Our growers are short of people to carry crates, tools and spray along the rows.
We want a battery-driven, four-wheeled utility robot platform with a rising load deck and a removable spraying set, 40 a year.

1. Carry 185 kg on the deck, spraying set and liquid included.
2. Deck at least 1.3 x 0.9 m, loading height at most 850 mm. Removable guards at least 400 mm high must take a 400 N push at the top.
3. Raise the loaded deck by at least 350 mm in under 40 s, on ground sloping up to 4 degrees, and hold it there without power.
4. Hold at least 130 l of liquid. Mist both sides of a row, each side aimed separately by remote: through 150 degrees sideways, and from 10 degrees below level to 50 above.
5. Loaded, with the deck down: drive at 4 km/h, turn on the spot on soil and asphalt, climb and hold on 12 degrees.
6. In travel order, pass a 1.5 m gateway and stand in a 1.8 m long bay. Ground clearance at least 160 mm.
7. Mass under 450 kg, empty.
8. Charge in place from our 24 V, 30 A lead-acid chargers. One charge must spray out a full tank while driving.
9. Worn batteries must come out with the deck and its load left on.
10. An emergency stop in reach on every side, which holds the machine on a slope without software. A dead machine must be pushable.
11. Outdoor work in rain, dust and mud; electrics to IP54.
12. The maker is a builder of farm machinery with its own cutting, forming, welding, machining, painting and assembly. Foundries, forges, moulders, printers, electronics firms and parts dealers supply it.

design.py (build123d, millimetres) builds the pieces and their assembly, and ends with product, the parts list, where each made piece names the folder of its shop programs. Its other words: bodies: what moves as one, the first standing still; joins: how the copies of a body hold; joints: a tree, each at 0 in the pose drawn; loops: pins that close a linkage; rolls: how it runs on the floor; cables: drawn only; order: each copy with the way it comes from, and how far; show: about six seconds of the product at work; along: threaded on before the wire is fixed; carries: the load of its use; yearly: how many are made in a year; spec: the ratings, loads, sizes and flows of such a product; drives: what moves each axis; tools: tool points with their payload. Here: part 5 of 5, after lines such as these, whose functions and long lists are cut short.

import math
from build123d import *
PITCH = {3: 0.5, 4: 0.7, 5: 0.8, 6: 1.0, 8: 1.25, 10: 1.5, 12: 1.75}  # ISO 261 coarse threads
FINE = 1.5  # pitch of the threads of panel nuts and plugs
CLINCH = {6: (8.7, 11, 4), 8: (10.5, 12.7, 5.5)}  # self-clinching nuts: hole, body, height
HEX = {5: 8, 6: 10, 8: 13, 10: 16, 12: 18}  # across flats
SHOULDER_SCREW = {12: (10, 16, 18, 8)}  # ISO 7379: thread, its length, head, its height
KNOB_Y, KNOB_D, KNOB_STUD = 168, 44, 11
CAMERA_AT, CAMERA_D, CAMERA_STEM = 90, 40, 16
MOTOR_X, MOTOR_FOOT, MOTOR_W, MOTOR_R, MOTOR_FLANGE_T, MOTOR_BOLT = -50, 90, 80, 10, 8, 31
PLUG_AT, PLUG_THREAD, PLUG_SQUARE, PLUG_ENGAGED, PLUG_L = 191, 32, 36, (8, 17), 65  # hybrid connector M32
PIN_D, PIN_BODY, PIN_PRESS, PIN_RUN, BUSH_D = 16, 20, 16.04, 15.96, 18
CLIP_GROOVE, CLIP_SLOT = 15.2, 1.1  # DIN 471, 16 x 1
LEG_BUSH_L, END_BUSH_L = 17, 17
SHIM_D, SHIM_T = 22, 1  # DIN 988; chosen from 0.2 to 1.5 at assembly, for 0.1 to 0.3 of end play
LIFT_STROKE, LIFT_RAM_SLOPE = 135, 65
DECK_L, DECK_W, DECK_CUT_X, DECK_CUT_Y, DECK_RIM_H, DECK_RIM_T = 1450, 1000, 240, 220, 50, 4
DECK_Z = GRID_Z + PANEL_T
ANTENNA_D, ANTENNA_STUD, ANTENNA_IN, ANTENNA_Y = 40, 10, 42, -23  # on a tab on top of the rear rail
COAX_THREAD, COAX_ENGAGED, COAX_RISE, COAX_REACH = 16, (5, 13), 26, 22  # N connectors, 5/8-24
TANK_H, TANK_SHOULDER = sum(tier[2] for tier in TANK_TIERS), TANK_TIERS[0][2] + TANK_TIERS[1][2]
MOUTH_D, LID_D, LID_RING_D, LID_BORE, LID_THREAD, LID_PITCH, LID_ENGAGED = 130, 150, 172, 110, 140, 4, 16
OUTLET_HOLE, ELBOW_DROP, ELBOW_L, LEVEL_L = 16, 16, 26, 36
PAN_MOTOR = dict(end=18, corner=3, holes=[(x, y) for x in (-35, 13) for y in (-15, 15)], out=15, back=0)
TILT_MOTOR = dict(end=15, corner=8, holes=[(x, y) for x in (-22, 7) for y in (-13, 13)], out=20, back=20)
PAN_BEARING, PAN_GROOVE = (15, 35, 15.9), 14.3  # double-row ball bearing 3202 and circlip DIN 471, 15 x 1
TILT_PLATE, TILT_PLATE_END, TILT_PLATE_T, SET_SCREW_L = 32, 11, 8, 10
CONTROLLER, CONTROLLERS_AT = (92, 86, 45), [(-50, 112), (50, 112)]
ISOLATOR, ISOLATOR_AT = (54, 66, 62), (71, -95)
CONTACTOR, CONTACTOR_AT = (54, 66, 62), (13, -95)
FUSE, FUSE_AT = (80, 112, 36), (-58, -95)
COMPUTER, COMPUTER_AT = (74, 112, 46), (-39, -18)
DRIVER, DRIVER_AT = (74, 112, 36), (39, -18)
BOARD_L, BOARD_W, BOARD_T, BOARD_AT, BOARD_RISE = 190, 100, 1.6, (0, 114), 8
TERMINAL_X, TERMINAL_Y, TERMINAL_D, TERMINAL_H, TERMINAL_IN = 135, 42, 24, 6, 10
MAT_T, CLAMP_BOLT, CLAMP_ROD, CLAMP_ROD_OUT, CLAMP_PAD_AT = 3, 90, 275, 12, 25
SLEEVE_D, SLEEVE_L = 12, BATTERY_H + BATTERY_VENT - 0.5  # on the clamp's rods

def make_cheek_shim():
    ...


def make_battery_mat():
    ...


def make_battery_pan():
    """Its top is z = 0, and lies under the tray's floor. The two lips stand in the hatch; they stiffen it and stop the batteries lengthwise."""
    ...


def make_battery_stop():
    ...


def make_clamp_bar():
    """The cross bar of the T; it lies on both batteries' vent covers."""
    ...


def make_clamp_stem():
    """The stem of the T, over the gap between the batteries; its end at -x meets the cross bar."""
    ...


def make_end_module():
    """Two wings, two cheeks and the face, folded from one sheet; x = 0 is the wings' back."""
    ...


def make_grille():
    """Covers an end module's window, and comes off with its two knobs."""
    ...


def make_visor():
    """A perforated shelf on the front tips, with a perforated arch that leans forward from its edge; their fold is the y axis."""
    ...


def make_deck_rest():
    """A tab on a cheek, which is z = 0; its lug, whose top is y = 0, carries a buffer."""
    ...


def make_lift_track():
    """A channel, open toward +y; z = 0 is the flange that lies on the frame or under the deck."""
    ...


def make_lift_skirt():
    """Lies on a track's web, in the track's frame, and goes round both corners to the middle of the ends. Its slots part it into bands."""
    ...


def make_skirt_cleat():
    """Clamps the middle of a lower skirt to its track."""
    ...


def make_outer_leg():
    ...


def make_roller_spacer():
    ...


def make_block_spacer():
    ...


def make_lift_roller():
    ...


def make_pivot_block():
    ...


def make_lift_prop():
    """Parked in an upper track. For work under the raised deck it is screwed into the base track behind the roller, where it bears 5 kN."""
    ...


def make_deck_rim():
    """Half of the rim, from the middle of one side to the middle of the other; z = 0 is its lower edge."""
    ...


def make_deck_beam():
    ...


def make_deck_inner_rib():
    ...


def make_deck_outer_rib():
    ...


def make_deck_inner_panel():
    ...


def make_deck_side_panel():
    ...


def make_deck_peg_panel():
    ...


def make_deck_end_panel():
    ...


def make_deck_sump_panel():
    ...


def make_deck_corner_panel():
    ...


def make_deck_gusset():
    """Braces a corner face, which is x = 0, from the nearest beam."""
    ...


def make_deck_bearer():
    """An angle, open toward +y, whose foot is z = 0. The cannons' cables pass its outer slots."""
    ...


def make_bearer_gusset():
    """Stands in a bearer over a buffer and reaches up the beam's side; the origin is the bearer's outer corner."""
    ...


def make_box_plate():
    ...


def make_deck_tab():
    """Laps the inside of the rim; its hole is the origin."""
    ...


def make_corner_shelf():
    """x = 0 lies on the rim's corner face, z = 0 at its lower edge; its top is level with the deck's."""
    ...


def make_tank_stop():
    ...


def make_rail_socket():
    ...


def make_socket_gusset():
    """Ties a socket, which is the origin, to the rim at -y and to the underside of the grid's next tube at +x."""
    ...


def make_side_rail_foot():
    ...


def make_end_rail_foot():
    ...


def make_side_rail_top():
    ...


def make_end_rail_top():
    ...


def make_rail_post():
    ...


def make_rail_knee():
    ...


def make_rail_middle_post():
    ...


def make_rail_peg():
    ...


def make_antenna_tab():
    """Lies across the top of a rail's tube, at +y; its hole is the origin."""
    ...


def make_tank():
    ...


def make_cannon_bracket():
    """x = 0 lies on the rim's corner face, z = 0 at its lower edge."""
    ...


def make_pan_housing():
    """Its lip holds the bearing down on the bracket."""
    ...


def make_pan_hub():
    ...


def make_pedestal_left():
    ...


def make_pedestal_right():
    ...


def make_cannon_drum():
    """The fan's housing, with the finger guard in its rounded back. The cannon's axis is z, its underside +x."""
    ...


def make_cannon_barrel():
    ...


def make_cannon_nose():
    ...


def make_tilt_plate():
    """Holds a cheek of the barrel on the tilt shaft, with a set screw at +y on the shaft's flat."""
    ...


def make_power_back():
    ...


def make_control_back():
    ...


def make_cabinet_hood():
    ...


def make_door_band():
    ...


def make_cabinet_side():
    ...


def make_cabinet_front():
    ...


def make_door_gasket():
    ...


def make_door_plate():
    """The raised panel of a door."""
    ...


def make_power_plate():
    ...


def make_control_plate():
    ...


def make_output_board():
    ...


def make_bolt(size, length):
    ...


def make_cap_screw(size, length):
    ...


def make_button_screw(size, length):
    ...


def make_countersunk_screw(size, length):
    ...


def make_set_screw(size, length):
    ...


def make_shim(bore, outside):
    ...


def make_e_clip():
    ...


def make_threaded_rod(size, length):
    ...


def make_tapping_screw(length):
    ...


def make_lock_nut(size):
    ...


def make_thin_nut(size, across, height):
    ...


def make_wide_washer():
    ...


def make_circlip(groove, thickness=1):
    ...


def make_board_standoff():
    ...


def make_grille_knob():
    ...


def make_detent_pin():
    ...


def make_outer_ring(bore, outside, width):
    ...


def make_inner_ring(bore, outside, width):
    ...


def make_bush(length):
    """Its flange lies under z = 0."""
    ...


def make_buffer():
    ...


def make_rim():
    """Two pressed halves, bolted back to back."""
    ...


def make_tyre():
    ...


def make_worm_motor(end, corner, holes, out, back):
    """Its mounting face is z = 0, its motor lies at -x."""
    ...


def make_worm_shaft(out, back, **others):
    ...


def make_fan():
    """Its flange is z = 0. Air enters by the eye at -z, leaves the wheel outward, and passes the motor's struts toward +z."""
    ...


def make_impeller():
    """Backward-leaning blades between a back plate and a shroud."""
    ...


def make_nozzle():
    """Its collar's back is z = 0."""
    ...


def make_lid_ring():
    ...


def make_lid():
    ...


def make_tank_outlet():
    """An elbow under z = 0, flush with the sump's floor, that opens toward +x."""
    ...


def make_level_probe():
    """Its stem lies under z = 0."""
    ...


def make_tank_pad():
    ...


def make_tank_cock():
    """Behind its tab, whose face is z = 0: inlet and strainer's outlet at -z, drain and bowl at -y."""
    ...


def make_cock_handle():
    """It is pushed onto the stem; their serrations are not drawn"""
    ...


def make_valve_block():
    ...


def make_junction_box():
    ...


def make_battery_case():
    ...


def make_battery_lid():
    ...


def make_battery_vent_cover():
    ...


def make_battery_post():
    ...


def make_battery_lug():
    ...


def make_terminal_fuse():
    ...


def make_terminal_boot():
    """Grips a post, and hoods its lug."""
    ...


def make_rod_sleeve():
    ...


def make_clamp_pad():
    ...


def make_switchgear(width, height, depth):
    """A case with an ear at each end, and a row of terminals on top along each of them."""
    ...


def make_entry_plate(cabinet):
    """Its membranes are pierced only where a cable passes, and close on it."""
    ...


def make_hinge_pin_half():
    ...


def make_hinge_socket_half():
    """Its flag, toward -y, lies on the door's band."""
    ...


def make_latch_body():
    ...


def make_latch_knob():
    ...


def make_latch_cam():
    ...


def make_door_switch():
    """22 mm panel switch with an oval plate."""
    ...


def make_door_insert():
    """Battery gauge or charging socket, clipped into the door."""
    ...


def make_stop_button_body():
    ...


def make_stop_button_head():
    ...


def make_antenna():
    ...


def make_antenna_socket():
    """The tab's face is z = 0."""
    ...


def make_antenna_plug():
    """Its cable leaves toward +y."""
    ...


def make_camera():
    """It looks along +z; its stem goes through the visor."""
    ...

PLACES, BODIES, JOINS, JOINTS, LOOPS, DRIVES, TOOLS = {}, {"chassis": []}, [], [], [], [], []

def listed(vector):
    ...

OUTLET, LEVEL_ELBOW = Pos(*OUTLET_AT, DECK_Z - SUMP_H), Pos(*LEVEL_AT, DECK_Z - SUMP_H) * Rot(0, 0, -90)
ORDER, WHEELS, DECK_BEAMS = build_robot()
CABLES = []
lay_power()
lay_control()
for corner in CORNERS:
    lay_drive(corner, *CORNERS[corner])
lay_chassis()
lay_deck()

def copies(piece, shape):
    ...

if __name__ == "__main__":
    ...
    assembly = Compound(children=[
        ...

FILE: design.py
        *copies("Outer leg", make_outer_leg()),  # Outer leg
        *copies("Leg bush", make_bush(LEG_BUSH_L)),  # Leg bush
        *copies("Shim ring", make_shim(PIN_D, SHIM_D)),  # Shim ring
        *copies("Circlip", make_circlip(CLIP_GROOVE)),  # Circlip
        *copies("Block spacer", make_block_spacer()),  # Block spacer
        *copies("Pivot block", make_pivot_block()),  # Pivot block
        *copies("End bush", make_bush(END_BUSH_L)),  # End bush
        *copies("Roller spacer", make_roller_spacer()),  # Roller spacer

        *copies("Lift roller", make_lift_roller()),  # Lift roller
        *copies("Lift track", make_lift_track()),  # Lift track
        *copies("Bolt M8x16", make_bolt(8, 16)),  # Bolt M8x16
        *copies("Deck rest", make_deck_rest()),  # Deck rest
        *copies("Buffer", make_buffer()),  # Buffer
        *copies("Lift prop", make_lift_prop()),  # Lift prop
        *copies("Lift skirt", make_lift_skirt()),  # Lift skirt
        *copies("Skirt cleat", make_skirt_cleat()),  # Skirt cleat
        *copies("Button screw M6x8", make_button_screw(6, 8)),  # Button screw M6x8
        *copies("Button screw M6x12", make_button_screw(6, 12)),  # Button screw M6x12
        *copies("Valve block", make_valve_block()),  # Valve block
        *copies("Nut M5", make_lock_nut(5)),  # Nut M5
        *copies("Junction box", make_junction_box()),  # Junction box
        *copies("End module", make_end_module()),  # End module
        *copies("Button screw M8x16", make_button_screw(8, 16)),  # Button screw M8x16
        *copies("Cheek shim", make_cheek_shim()),  # Cheek shim
        *copies("Grille", make_grille()),  # Grille
        *copies("Grille knob", make_grille_knob()),  # Grille knob
        *copies("Visor", make_visor()),  # Visor
        *copies("Camera", make_camera()),  # Camera
        *copies("Gland nut", make_thin_nut(CAMERA_STEM, 19, 2.8)),  # Gland nut
        *copies("Control back", make_control_back()),  # Control back
        *copies("Power back", make_power_back()),  # Power back
        *copies("Cabinet hood", make_cabinet_hood()),  # Cabinet hood
        *copies("Cabinet side", make_cabinet_side()),  # Cabinet side
        *copies("Cabinet front", make_cabinet_front()),  # Cabinet front
        *copies("Hinge pin half", make_hinge_pin_half()),  # Hinge pin half
        *copies("Door gasket", make_door_gasket()),  # Door gasket
        *copies("Control entry plate", make_entry_plate("control")),  # Control entry plate
        *copies("Control plate", make_control_plate()),  # Control plate
        *copies("Computer", make_switchgear(*COMPUTER)),  # Computer
        *copies("Cap screw M4x8", make_cap_screw(4, 8)),  # Cap screw M4x8
        *copies("Motor driver", make_switchgear(*DRIVER)),  # Motor driver
        *copies("Board standoff", make_board_standoff()),  # Board standoff
        *copies("Output board", make_output_board()),  # Output board
        *copies("Cap screw M3x6", make_cap_screw(3, 6)),  # Cap screw M3x6
        *copies("Door plate", make_door_plate()),  # Door plate
        *copies("Door band", make_door_band()),  # Door band
        *copies("Hinge socket half", make_hinge_socket_half()),  # Hinge socket half
        *copies("Key switch", make_door_switch()),  # Key switch
        *copies("Switch nut", make_thin_nut(22, 27, 5)),  # Switch nut
        *copies("Battery gauge", make_door_insert()),  # Battery gauge
        *copies("Latch", make_latch_body()),  # Latch
        *copies("Latch knob", make_latch_knob()),  # Latch knob
        *copies("Latch nut", make_thin_nut(19, 22, 2.5)),  # Latch nut
        *copies("Latch cam", make_latch_cam()),  # Latch cam
        *copies("E-clip 4", make_e_clip()),  # E-clip 4
        *copies("Power entry plate", make_entry_plate("power")),  # Power entry plate
        *copies("Power plate", make_power_plate()),  # Power plate
        *copies("Wheel controller", make_switchgear(*CONTROLLER)),  # Wheel controller
        *copies("Isolator", make_switchgear(*ISOLATOR)),  # Isolator
        *copies("Contactor", make_switchgear(*CONTACTOR)),  # Contactor
        *copies("Fuse block", make_switchgear(*FUSE)),  # Fuse block
        *copies("Isolator switch", make_door_switch()),  # Isolator switch
        *copies("Charging socket", make_door_insert()),  # Charging socket
        *copies("Deck rim", make_deck_rim()),  # Deck rim
        *copies("Deck beam", make_deck_beam()),  # Deck beam
        *copies("Deck inner rib", make_deck_inner_rib()),  # Deck inner rib
        *copies("Deck outer rib", make_deck_outer_rib()),  # Deck outer rib
        *copies("Deck inner panel", make_deck_inner_panel()),  # Deck inner panel
        *copies("Deck sump panel", make_deck_sump_panel()),  # Deck sump panel
        *copies("Deck end panel", make_deck_end_panel()),  # Deck end panel
        *copies("Deck side panel", make_deck_side_panel()),  # Deck side panel
        *copies("Deck peg panel", make_deck_peg_panel()),  # Deck peg panel
        *copies("Deck corner panel", make_deck_corner_panel()),  # Deck corner panel
        *copies("Deck bearer", make_deck_bearer()),  # Deck bearer
        *copies("Box plate", make_box_plate()),  # Box plate
        *copies("Deck gusset", make_deck_gusset()),  # Deck gusset
        *copies("Bearer gusset", make_bearer_gusset()),  # Bearer gusset
        *copies("Socket gusset", make_socket_gusset()),  # Socket gusset
        *copies("Tank stop", make_tank_stop()),  # Tank stop
        *copies("Deck tab", make_deck_tab()),  # Deck tab
        *copies("Rail socket", make_rail_socket()),  # Rail socket
        *copies("Tank pad", make_tank_pad()),  # Tank pad
        *copies("Stop button", make_stop_button_body()),  # Stop button
        *copies("Stop button head", make_stop_button_head()),  # Stop button head
        *copies("Wide washer", make_wide_washer()),  # Wide washer
        *copies("Pedestal left", make_pedestal_left()),  # Pedestal left
        *copies("Tilt motor", make_worm_motor(**TILT_MOTOR)),  # Tilt motor
        *copies("Tilt motor shaft", make_worm_shaft(**TILT_MOTOR)),  # Tilt motor shaft
        *copies("Countersunk screw M4x8", make_countersunk_screw(4, 8)),  # Countersunk screw M4x8
        *copies("Pedestal right", make_pedestal_right()),  # Pedestal right
        *copies("Tapping screw 3.5x32", make_tapping_screw(32)),  # Tapping screw 3.5x32
        *copies("Pan hub", make_pan_hub()),  # Pan hub
        *copies("Tapping screw 3.5x16", make_tapping_screw(16)),  # Tapping screw 3.5x16
        *copies("Cannon barrel", make_cannon_barrel()),  # Cannon barrel
        *copies("Cannon nose", make_cannon_nose()),  # Cannon nose
        *copies("Nozzle", make_nozzle()),  # Nozzle
        *copies("Fan", make_fan()),  # Fan
        *copies("Impeller", make_impeller()),  # Impeller
        *copies("Tapping screw 3.5x13", make_tapping_screw(13)),  # Tapping screw 3.5x13
        *copies("Cannon drum", make_cannon_drum()),  # Cannon drum
        *copies("Tilt plate", make_tilt_plate()),  # Tilt plate
        *copies("Set screw M4x10", make_set_screw(4, SET_SCREW_L)),  # Set screw M4x10
        *copies("Pan housing", make_pan_housing()),  # Pan housing
        *copies("Pan bearing outer", make_outer_ring(*PAN_BEARING)),  # Pan bearing outer
        *copies("Pan bearing inner", make_inner_ring(*PAN_BEARING)),  # Pan bearing inner
        *copies("Pan circlip", make_circlip(PAN_GROOVE)),  # Pan circlip
        *copies("Cannon bracket", make_cannon_bracket()),  # Cannon bracket
        *copies("Pan motor", make_worm_motor(**PAN_MOTOR)),  # Pan motor
        *copies("Pan motor shaft", make_worm_shaft(**PAN_MOTOR)),  # Pan motor shaft
        *copies("Countersunk screw M4x10", make_countersunk_screw(4, 10)),  # Countersunk screw M4x10
        *copies("Cap screw M5x20", make_cap_screw(5, 20)),  # Cap screw M5x20
        *copies("Button screw M6x20", make_button_screw(6, 20)),  # Button screw M6x20
        *copies("Corner shelf", make_corner_shelf()),  # Corner shelf
        *copies("Tank", make_tank()),  # Tank
        *copies("Lid ring", make_lid_ring()),  # Lid ring
        *copies("Tank lid", make_lid()),  # Tank lid
        *copies("Tank outlet", make_tank_outlet()),  # Tank outlet
        *copies("Level probe", make_level_probe()),  # Level probe
        *copies("Side rail foot", make_side_rail_foot()),  # Side rail foot
        *copies("Rail middle post", make_rail_middle_post()),  # Rail middle post
        *copies("Side rail top", make_side_rail_top()),  # Side rail top
        *copies("Rail post", make_rail_post()),  # Rail post
        *copies("Rail knee", make_rail_knee()),  # Rail knee
        *copies("Rail peg", make_rail_peg()),  # Rail peg
        *copies("Detent pin", make_detent_pin()),  # Detent pin
        *copies("End rail foot", make_end_rail_foot()),  # End rail foot
        *copies("End rail top", make_end_rail_top()),  # End rail top
        *copies("Tank cock", make_tank_cock()),  # Tank cock
        *copies("Cock handle", make_cock_handle()),  # Cock handle
        *copies("Antenna tab", make_antenna_tab()),  # Antenna tab
        *copies("Antenna", make_antenna()),  # Antenna
        *copies("Jam nut", make_thin_nut(ANTENNA_STUD, HEX[ANTENNA_STUD], 5)),  # Jam nut
        *copies("Antenna socket", make_antenna_socket()),  # Antenna socket
        *copies("Antenna plug", make_antenna_plug()),  # Antenna plug
        *copies("Tyre", make_tyre()),  # Tyre
        *copies("Rim", make_rim()),  # Rim
        *copies("Bolt M12x20", make_bolt(12, 20)),  # Bolt M12x20
        *copies("Battery pan", make_battery_pan()),  # Battery pan
        *copies("Battery stop", make_battery_stop()),  # Battery stop
        *copies("Battery mat", make_battery_mat()),  # Battery mat
        *copies("Battery case", make_battery_case()),  # Battery case
        *copies("Battery lid", make_battery_lid()),  # Battery lid
        *copies("Battery vent cover", make_battery_vent_cover()),  # Battery vent cover
        *copies("Battery post", make_battery_post()),  # Battery post
        *copies("Rod sleeve", make_rod_sleeve()),  # Rod sleeve
        *copies("Clamp bar", make_clamp_bar()),  # Clamp bar
        *copies("Clamp stem", make_clamp_stem()),  # Clamp stem
        *copies("Clamp pad", make_clamp_pad()),  # Clamp pad
        *copies("Threaded rod M8x275", make_threaded_rod(8, CLAMP_ROD)),  # Threaded rod M8x275
        *copies("Battery lug", make_battery_lug()),  # Battery lug
        *copies("Bolt M8x12", make_bolt(8, 12)),  # Bolt M8x12
        *copies("Terminal boot", make_terminal_boot()),  # Terminal boot
        *copies("Terminal fuse", make_terminal_fuse()),  # Terminal fuse
        *copies("Hatch bolt, thread lock", make_bolt(8, 16)),  # Hatch bolt, thread lock
    ])


# ================================================================ Product
YELLOW, GREY, ORANGE, ZINC = "#cfcf14 paint", "#5a5a5c paint", "#e0a848 paint", "zinc steel"
MILD, STRONG, SHEET, C45, CRMO, ALLOY = "mild steel S235", "structural steel S355", "steel DC01", "steel C45", "alloy steel 42CrMo4", "aluminium 6061-T6"
BLACK, BLUE = "black plastic", "#1414a0 plastic"


def made(material, finish, *names):
    return {name: {"folder": name.lower().replace(" ", "_"), "material": material, "finish": finish} for name in names}


def bought(sold_as, material, finish, grams, *threads):
    return {"bought": sold_as, "material": material, "finish": finish, "grams": grams, **({"threads": list(threads)} if threads else {})}


def thread(male, d, z0, z1, pitch=None, at=(0, 0)):
    return {"male": male, "d": d, "pitch": pitch or PITCH[d], "from": [*at, z0], "to": [*at, z1]}


STANDARDS = {"Bolt": "ISO4017", "Cap screw": "ISO4762", "Button screw": "ISO7380", "Countersunk screw": "ISO10642", "Tapping screw": "TAPPING", "Nut": "ISO7040", "Threaded rod": "ROD",
             "Set screw": "ISO4026", "Dowel": "ISO2338", "E-clip": "DIN6799"}
FASTENERS = {name: {"bought": f"{STANDARDS[kind]} {size}"} for name in PLACES for kind, _, size in [name.rpartition(" ")] if kind in STANDARDS}
WHEEL = "pneumatic wheel 480 x 130, tractor tread, 250 kg, split steel rim 4 x 110"
GEAR_MOTOR = ("right-angle gear motor: brushless servo motor 80 x 80, 24 V 750 W, 2.4 N m, 3000 rpm, with encoder, PT1000, spring-applied brake 3.2 N m with a quarter-turn hand release "
              "(detent, stops, microswitch) and M32 socket, on a helical-hypoid gearbox size 050, 60:1, 130 N m rated, 250 N m peak, hollow shaft 25, IP65")
WHEEL_RACE = "deep groove ball bearing 6006-2RS, 30 x 55 x 13"
LIFTING = "electric linear actuator 24 V 290 W, 12000 N, 4 mm/s, stroke 135, self-locking, safety nut, end switches, absolute position sensor, hand drive for a 6 mm hex key, IP66"
PANNING = "worm gear motor 24 V 10 rpm, 3.5 N m, 58 x 40, shaft 8 mm, slip clutch 6 N m, angle sensor on the output, IP67"
TILTING = "worm gear motor 24 V 10 rpm, 3.5 N m, 58 x 40, two 8 mm shafts, slip clutch 6 N m, angle sensor on the output, IP67"
FAN = "brushless fan motor in its frame 126 x 46, with centrifugal impeller 104, 24 V 120 W, 9000 rpm, 1000 Pa at 0.055 m3/s, IP68"
BATTERY = "lead-acid AGM battery 12 V 100 Ah, 330 x 172 x 217, M8 terminals"
BATTERY_CONNECTOR = "battery connector 350 A 600 V, two poles, keyed, for 50 mm2, with handle, seal and cable boots, IP54 when plugged"
LATCH = "quarter-turn cam latch with wing knob, hole 19, grip 22, with detent and 90 degree stops"
STOP_BUTTON = "emergency stop button 22 mm, 40 mm head, twist release, 2 NC, 24 V 4 A, sealed to IP67 with its leads"
TANK_COCK = "three-way ball valve for a 22 mm panel hole (spray, shut, drain), with detent and line strainer, push-in for 12 mm tube"
LID = "tank lid 150 with breather and spin-weld neck ring"
PAN_RACE = "stainless double-row angular contact ball bearing 3202-2RS, 15 x 35 x 15.9"
BEARING_STEEL = "bearing steel 100Cr6"

PIECES = {
    **made(MILD, GREY, "Frame side", "Frame side right", "Frame end", "Tip bracket", "Tip gusset", "Cable loop", "Drive pad", "Frame packer", "Ram hanger", "Tray", "Battery pan", "Battery stop",
           "Clamp bar", "Clamp stem", "End module", "Skirt cleat", "Cabinet bracket", "Deck beam", "Deck inner rib", "Deck outer rib", "Deck bearer", "Box plate", "Tank stop", "Cannon bracket"),
    **made(MILD, YELLOW, "Tray strip", "Corner angle right", "Corner angle left", "Side bracket", "Grille", "Visor", "Deck rest", "Deck rim", "Deck gusset", "Deck tab", "Rail socket",
           "Side rail foot", "End rail foot", "Side rail top", "End rail top", "Rail post", "Rail knee", "Rail middle post", "Rail peg", "Antenna tab"),
    **made("stainless steel 304", "stainless steel", "Slotted shim", "Cheek shim"),
    **made(STRONG, GREY, "Cross beam"),
    **made(SHEET, YELLOW, "Deck inner panel", "Deck side panel", "Deck peg panel", "Deck end panel", "Deck sump panel", "Deck corner panel"),
    **made(SHEET, GREY, "Control back", "Power back", "Cabinet hood", "Cabinet side", "Cabinet front", "Door band", "Door plate"),
    **made(MILD, ORANGE, "Lift track", "Lift skirt"),
    **made(STRONG, ORANGE, "Inner leg", "Outer leg", "Yoke tube", "Yoke lug"),
    **made(MILD, ZINC, "Pivot block", "Lift prop", "Leg spacer", "Roller spacer", "Block spacer", "Tilt plate"),
    **made(C45, ZINC, "Wheel shaft", "Wheel hub", "Lift roller", "Pan hub"),
    **made(CRMO, "nickel", "Short shaft", "Long shaft"),  # from bar that is sold hardened and tempered
    **made(ALLOY, GREY, "Drive carrier", "Hub cap"),
    **made(ALLOY, "aluminium", "Bearing housing", "Pan housing", "Power plate", "Control plate"),
    **made("PA12", "#4c4c4e plastic", "Pedestal left", "Pedestal right", "Cannon drum", "Cannon barrel", "Cannon nose"),
    **made("PA12", "#b01820 plastic", "Pump hood"),
    **made("HDPE", "white plastic", "Tank"),
    **made("rubber EPDM", "black rubber", "Battery mat"),
    **made("FR4", "green", "Output board"),
    **made(MILD, GREY, "Bearer gusset"),
    **made(MILD, YELLOW, "Socket gusset", "Corner shelf"),
    **FASTENERS,
    "Shoulder screw 12x50": bought("shoulder screw 12 x 50, M10, 12.9", "alloy steel 12.9", "blackened steel", 67, thread(True, 10, 0, -SHOULDER_SCREW[12][1])),
    "Jam nut": {"bought": "ISO4035 M10"},
    "Hatch bolt, thread lock": {"bought": "ISO4017 M8x16"},
    "Wide washer": bought("large washer 8.4 x 24 x 2, ISO 7093", "steel", ZINC, 6),
    "Clinch nut M6": {"bought": "CLINCH M6"},
    "Clinch nut M8": bought("self-clinching nut M8, hole 10.5, body 12.7 x 5.5", "steel", ZINC, 3.5, thread(False, 8, -0.9, CLINCH[8][2])),
    "Gland nut": bought("hex lock nut M16x1.5, 19 across flats, 2.8 high", "brass", "nickel", 3, thread(False, CAMERA_STEM, 0, 2.8, FINE)),
    "Wheel bearing outer": bought(WHEEL_RACE, BEARING_STEEL, "ground steel", 80),
    "Wheel bearing inner": bought(WHEEL_RACE, BEARING_STEEL, "ground steel", 40),
    "Wheel shim": bought("shim ring 30 x 37 x 1", "steel", "steel", 3),
    "Wheel circlip": {**bought("shaft circlip DIN 471 30 x 1.5, groove 28.6 x 1.6", "spring steel", "blackened steel", 3.2), "flexible": True},
    "Wheel key": bought("parallel key DIN6885 A 8 x 7 x 70, steel C45", C45, "steel", 30),
    "Side spacer": bought("aluminium round spacer M6 x 20, plain, outside 12", "aluminium", "aluminium", 4.4),
    "Clamp pad": bought("self-adhesive rubber pad 40 x 36 x 10", "rubber EPDM", "black rubber", 17),
    "Pan bearing outer": bought(PAN_RACE, "stainless steel 420", "ground steel", 42),
    "Pan bearing inner": bought(PAN_RACE, "stainless steel 420", "ground steel", 24),
    "Rim": bought(WHEEL, "steel", YELLOW, 3600),
    "Tyre": bought(WHEEL, "rubber NR", "#4a4a4c rubber", 5600),
    "Drive motor": bought(GEAR_MOTOR, "aluminium and steel", "#4c4c4e paint", 3700,
                          {**thread(True, PLUG_THREAD, 0, 0, FINE), **{end: [0, -MOTOR_W / 2 - y, PLUG_AT] for end, y in zip(("to", "from"), PLUG_ENGAGED)}}),
    "Brake release": bought(GEAR_MOTOR, "steel and pa6", BLACK, 20),
    "Gearbox": bought(GEAR_MOTOR, "die-cast aluminium and steel", "aluminium", 3200),
    "Gearbox output": bought(GEAR_MOTOR, "steel", "steel", 1050),
    "Motor plug": bought("hybrid plug M32, 3 x 75 A and 16 signal pins, keyed, for 14 mm cable, IP67", "zinc alloy", "nickel", 160, thread(False, PLUG_THREAD, *PLUG_ENGAGED, FINE)),
    "Lift ram": bought(LIFTING, "aluminium and steel", "aluminium", 3400),
    "Lift ram rod": bought(LIFTING, "stainless steel", "chrome", 950),
    "Lift ram bush": bought(LIFTING, "sintered bronze", "bronze", 8),
    "Leg bush": bought("flanged dry bush 16 x 18 x 17, steel-backed PTFE", "steel, bronze and ptfe", "steel", 8),
    "End bush": bought("flanged dry bush 16 x 18 x 17, steel-backed PTFE", "steel, bronze and ptfe", "steel", 8),
    "Shim ring": bought("shim ring 16 x 22 x 1, DIN 988", "steel", "steel", 1.4),
    "Circlip": {**bought("external circlip 16 x 1, DIN 471", "spring steel", "blackened steel", 0.8), "flexible": True},
    "Pan circlip": {**bought("external circlip 15 x 1, DIN 471", "spring steel", "blackened steel", 0.7), "flexible": True},
    "Buffer": bought("rubber buffer 30 x 20, 70 Shore A, 340 N/mm, stud M8 x 15", "rubber NR", "black rubber", 32, thread(True, 8, 0, -15)),
    "Detent pin": bought("detent pin 8 x 45 with ring, stainless, 30 kN double shear", "stainless steel 304", "stainless steel", 27),
    "Grille knob": bought("star knob 44, stud M6 x 11", "pa6 with steel stud", BLACK, 26, thread(True, 6, 0, -KNOB_STUD)),
    "Small grommet": {**bought("rubber grommet for a 10 mm hole, 10 x 5, 3 mm panel", "rubber EPDM", "black rubber", 1), "flexible": True},
    "Grommet": {**bought("rubber grommet for a 20 mm hole, 20 x 15, 4 mm panel", "rubber EPDM", "black rubber", 2), "flexible": True},
    "Pan motor": bought(PANNING, "zinc alloy", "zinc alloy", 395, *[thread(False, 4, 0, -6, at=p) for p in PAN_MOTOR["holes"]]),
    "Pan motor shaft": bought(PANNING, "steel", "steel", 20),
    "Tilt motor": bought(TILTING, "zinc alloy", "zinc alloy", 395, *[thread(False, 4, 0, -6, at=p) for p in TILT_MOTOR["holes"]]),
    "Tilt motor shaft": bought(TILTING, "steel", "steel", 24),
    "Fan": bought(FAN, "PBT-GF30", BLACK, 330),
    "Impeller": bought(FAN, "PBT-GF30", BLACK, 110),
    "Nozzle": bought("hollow-cone mist nozzle with screw-off tip 1.6, 2 l/min at 6 bar, push-in for 8 mm tube", "brass", "brass", 45),
    "Lid ring": bought(LID, "HDPE", "white plastic", 90, thread(True, LID_THREAD, 24, 6, LID_PITCH)),
    "Tank lid": bought(LID, "PP", BLUE, 150, thread(False, LID_THREAD, 24 - LID_ENGAGED, 24, LID_PITCH)),
    "Tank outlet": bought("spin-weld tank elbow for a 16 mm hole, push-in for 12 mm tube", "HDPE", "white plastic", 8),
    "Tank pad": bought("self-adhesive sponge pad 100 x 30 x 12", "foam EPDM", "black rubber", 6),
    "Tank cock": bought(TANK_COCK, "PP", BLACK, 140, thread(True, 22, -DECK_RIM_T, 8, FINE)),
    "Cock handle": bought(TANK_COCK, "PP", BLUE, 9),
    "Level probe": bought("hydrostatic level sensor 0 to 60 mbar, 24 V 0.3 W, 0 to 5 V out, 12 mm push-in stem, IP67", "PP", BLACK, 30),
    "Pump": bought("diaphragm pump 24 V 100 W, 8 l/min, 8 bar, with bypass set to 6 bar, push-in for 12 mm tube, IP66", "steel and pp", "#b01820 paint", 2300),
    "Valve block": bought("twin solenoid valve 24 V 2 x 5 W, 10 bar, normally closed, push-in for 12 and 8 mm tube, IP65", "pa6 and stainless steel", BLACK, 230),
    "Junction box": bought("distribution box with two trunk cables and eight fused sockets, 24 V 20 A, IP67", "PBT-GF30", "grey plastic", 150),
    "Battery case": bought(BATTERY, "lead in abs", "#b0b4c8 plastic", 28900),
    "Battery lid": bought(BATTERY, "abs", "#e8e8a0 plastic", 700),
    "Battery vent cover": bought(BATTERY, "abs", "#c0b0f0 plastic", 120),
    "Battery post": bought(BATTERY, "brass", "brass", 50, thread(False, 8, TERMINAL_H, 2 - TERMINAL_IN)),
    "Battery lug": bought("crimp cable lug 50 mm2, hole 8.4, with its sleeve", "copper", "tin", 25),
    "Terminal fuse": bought("sealed battery terminal fuse 32 V 250 A on its bar, hole 8.4, IP54", "copper and pa6", "#b01820 plastic", 85),
    "Terminal boot": {**bought("terminal boot for a 24 mm post", "rubber EPDM", "black rubber", 9), "flexible": True},
    "Battery socket": bought(BATTERY_CONNECTOR, "polycarbonate and copper", "#b01820 plastic", 260),
    "Battery plug": bought(BATTERY_CONNECTOR, "polycarbonate and copper", "#b01820 plastic", 310),
    "Rod sleeve": bought(f"nylon tube 12 x 9, {SLEEVE_L} long", "PA6", BLACK, 11),
    "Wheel controller": bought("two-channel brushless motor controller 24 V, 2 x 50 A, 2 x 80 A peak, hardware enable, brake outputs on a supply terminal of their own, encoder and temperature inputs, CAN", "aluminium", "aluminium", 520),
    "Isolator": bought("latching remote battery switch 24 V 300 A, 500 A for a minute, with hand override", "pa6 and copper", BLACK, 420),
    "Contactor": bought("dc contactor 24 V 300 A, 500 A for a minute, coil 24 V 5 W with suppressor, precharge and mirror contact", "pa6 and copper", BLACK, 430),
    "Fuse block": bought("covered fuse block 32 V 300 A with minus bar and two through terminals: 2 x 125 A and 30 A switched, 30 A service, 40 A charging, 2 A isolator switch", "pa6 and copper", "#b01820 plastic", 420),
    "Computer": bought("vehicle computer 24 V 15 W with radio, inclinometer, camera input, CAN and RS-485", "aluminium", "blackened aluminium", 520),
    "Motor driver": bought("six-channel dc motor driver 24 V, 15 A a channel, 30 A in all, current limits, position inputs, CAN", "aluminium", "aluminium", 390),
    "Board standoff": bought("hexagon standoff M3 x 8, male and female", "brass", "nickel", 1.6, thread(True, 3, 0, -5), thread(False, 3, BOARD_RISE, BOARD_RISE - 6)),
    "Control entry plate": bought("membrane entry plate 95 x 58, pierced for 14 cables, with strain relief, IP65", "TPE", "black rubber", 45),
    "Power entry plate": bought("membrane entry plate 130 x 58, pierced for 13 cables, with strain relief, IP65", "TPE", "black rubber", 60),
    "Door gasket": bought("hollow sponge door seal 12 x 6, self-adhesive, 1.2 m, 50 N/m when squeezed by a third", "foam EPDM", "black rubber", 25),
    "Antenna": bought("puck antenna 40 x 16 with M10 stud and coaxial lead, IP67", "asa", BLACK, 40, thread(True, ANTENNA_STUD, 0, -12)),
    "Antenna socket": bought("coaxial N bulkhead socket for a 22 mm hole, IP67", "brass", "nickel", 60, thread(True, 22, 0, -13, FINE), thread(True, COAX_THREAD, *COAX_ENGAGED[::-1], 1)),
    "Antenna plug": bought("coaxial N angle plug for 4 mm cable, IP67", "brass", "nickel", 40, thread(False, COAX_THREAD, *COAX_ENGAGED, 1)),
    "Key switch": bought("key switch 22 mm, 24 V 10 A, IP65", "pa6", BLUE, 60, thread(True, 22, 0, -12, FINE)),
    "Isolator switch": bought("lockable rotary switch 22 mm for a remote battery switch, 24 V 10 A, IP65", "pa6", BLUE, 60, thread(True, 22, 0, -12, FINE)),
    "Switch nut": bought("hex lock nut M22 x 1.5, 27 across flats", "pa6", "grey plastic", 4, thread(False, 22, 0, 5, FINE)),
    "Battery gauge": bought("battery gauge 24 V 0.3 W, clip-in 45 x 26 with gasket, IP54", "abs", BLUE, 35),
    "Charging socket": bought("charging socket 24 V 40 A with sealed flap, clip-in 45 x 26 with gasket, IP54", "pa6", BLUE, 45),
    "Stop button": bought(STOP_BUTTON, "pa6", BLACK, 42, thread(True, 22, 0, -13, FINE)),
    "Stop button head": bought(STOP_BUTTON, "pa6", "red plastic", 14),
    "Camera": bought("vehicle camera 24 V 2 W, IP67, M16 stem", "aluminium", "black paint", 95, thread(True, CAMERA_STEM, 0, -14, FINE)),
    "Latch": bought(LATCH, "zinc", "black paint", 30, thread(True, 19, 0, -14, 1)),
    "Latch knob": bought(LATCH, "zinc", BLACK, 28),
    "Latch cam": bought(LATCH, "steel", ZINC, 15),
    "Latch nut": bought("hex lock nut M19x1, 22 across flats, 2.5 high", "brass", "nickel", 3, thread(False, 19, 0, 2.5, 1)),
    "Hinge pin half": bought("weld-on hinge 10 x 50, 18 kg a pair: lower half with its grooved 6 mm stainless pin", MILD, GREY, 19),
    "Hinge socket half": bought("weld-on hinge 10 x 50, 18 kg a pair: upper half with flag", MILD, GREY, 22),
}


product = {
    "name": "BUG TTP 600 utility robot with spraying set",
    "yearly": 40,
    "pieces": PIECES,
    "bodies": BODIES,
    "joins": JOINS,
    "joints": JOINTS,
    "loops": LOOPS,
    "rolls": {"along": [-1, 0, 0], "wheels": WHEELS},
    "drives": DRIVES,
    "tools": TOOLS,
    # Rails. Two 12 V 100 Ah blocks in series give 24 V. A 250 A fuse sits on the plus post, in front of the scissor; 50 mm2 leads go through the 350 A
    #   connector to the isolator and the minus bar. The connector is reached through the front window, and the fuse over the frame's left side, with the deck down.
    #   The isolator parts everything but the charging socket (40 A fuse, 6 mm2) and its own switch in the door (2 A fuse, 0.5 mm2).
    #   Drive rail, 24 V 180 A, 320 A for seconds: isolator, contactor, fuse block; from there each wheel controller (125 A, 25 mm2)
    #     and the motor driver (30 A, 4 mm2).
    #   Service rail, 24 V 18 A: isolator, 30 A fuse, 4 mm2 to the output board, which has four fuses:
    #     spray rail, 10.4 A: 15 A fuse and a 16 A relay; pump rail, 4 A: 7.5 A fuse and one 8 A pole of the brake relay; brake rail, 2 A: 3 A fuse and its other pole;
    #     key rail, 1.5 A: 3 A fuse, then the key switch; it feeds the computer, the stop chain and the board's logic rail, 5 V 0.5 A.
    # Each wheel's motor (39 A, limited to 75 A, on 10 mm2 and 75 A contacts), brake (0.5 A), release switch, thermometer and encoder:
    #   one channel of a wheel controller, by one hybrid cable and plug. The brakes' coils and the controllers' enable inputs hang on the brake rail
    #   alone, by the brakes' cable, so motors that generate cannot keep them open. They hold 770 N m; 15 degrees with the rated load ask 350.
    #   The robot steers by driving its left and right wheels at different speeds, and turns on the spot.
    # Lift (12 A), pan and tilt (1 A each), and their position sensors: motor driver; pan and tilt by the cannons' cable and the deck's box.
    # Pump (4 A), fans (5 A each), valves (0.2 A each) and contactor coil: the output board's switches; fans and valves by the deck cable.
    # Camera and antenna: computer. Its CAN bus reaches motor driver and wheel controllers; RS-485 reaches the board,
    #   which reads level sensor, stop chain, release switches, brake rail and the contactor's mirror contact, and feeds the gauge.
    # The four stop buttons lie in series, with one contact before the coils of contactor, brake relay and spray relay, and the other behind
    #   the first two. Any of them, or the key, closes the brakes and takes the power off wheels, lift, cannons, pump and fans, with no software.
    # A quarter turn of the knob on top of each motor frees its brake, so that a dead robot can be pushed. The four release switches lie in series
    #   before the coils of contactor and brake relay: while one knob is open nothing drives, and the other brakes stay closed.
    "cables": CABLES,
    "order": ORDER,
    "carries": [{"on": DECK_BEAMS, "newtons": 1815}],
    "spec": {"grams": 345000, "volts": 24, "watts": 4400, "ip": 54, "flows": [
        {"of": "water", "bar": 0.05, "in": [0, 0, DECK_Z + TANK_H - 2], "out": listed((OUTLET * Pos(ELBOW_L - 2, 0, -ELBOW_DROP)).position), "bore": 8},
    ]},
    "show": [
        {"move": {"roll": 700}, "seconds": 1.5},
        {"move": {"lift": LIFT_STROKE}, "seconds": 1.5},
        {"move": {"left pan": -45, "right pan": 45, "left tilt": -20, "right tilt": -20, "left fan": 1080, "right fan": 1080}, "seconds": 1},
        {"move": {"left pan": 15, "right pan": -15, "left tilt": 25, "right tilt": 25, "left fan": 2160, "right fan": 2160}, "seconds": 1},
        {"move": {"lift": 0, "left pan": 0, "right pan": 0, "left tilt": 0, "right tilt": 0}, "seconds": 1.5},
    ],
}
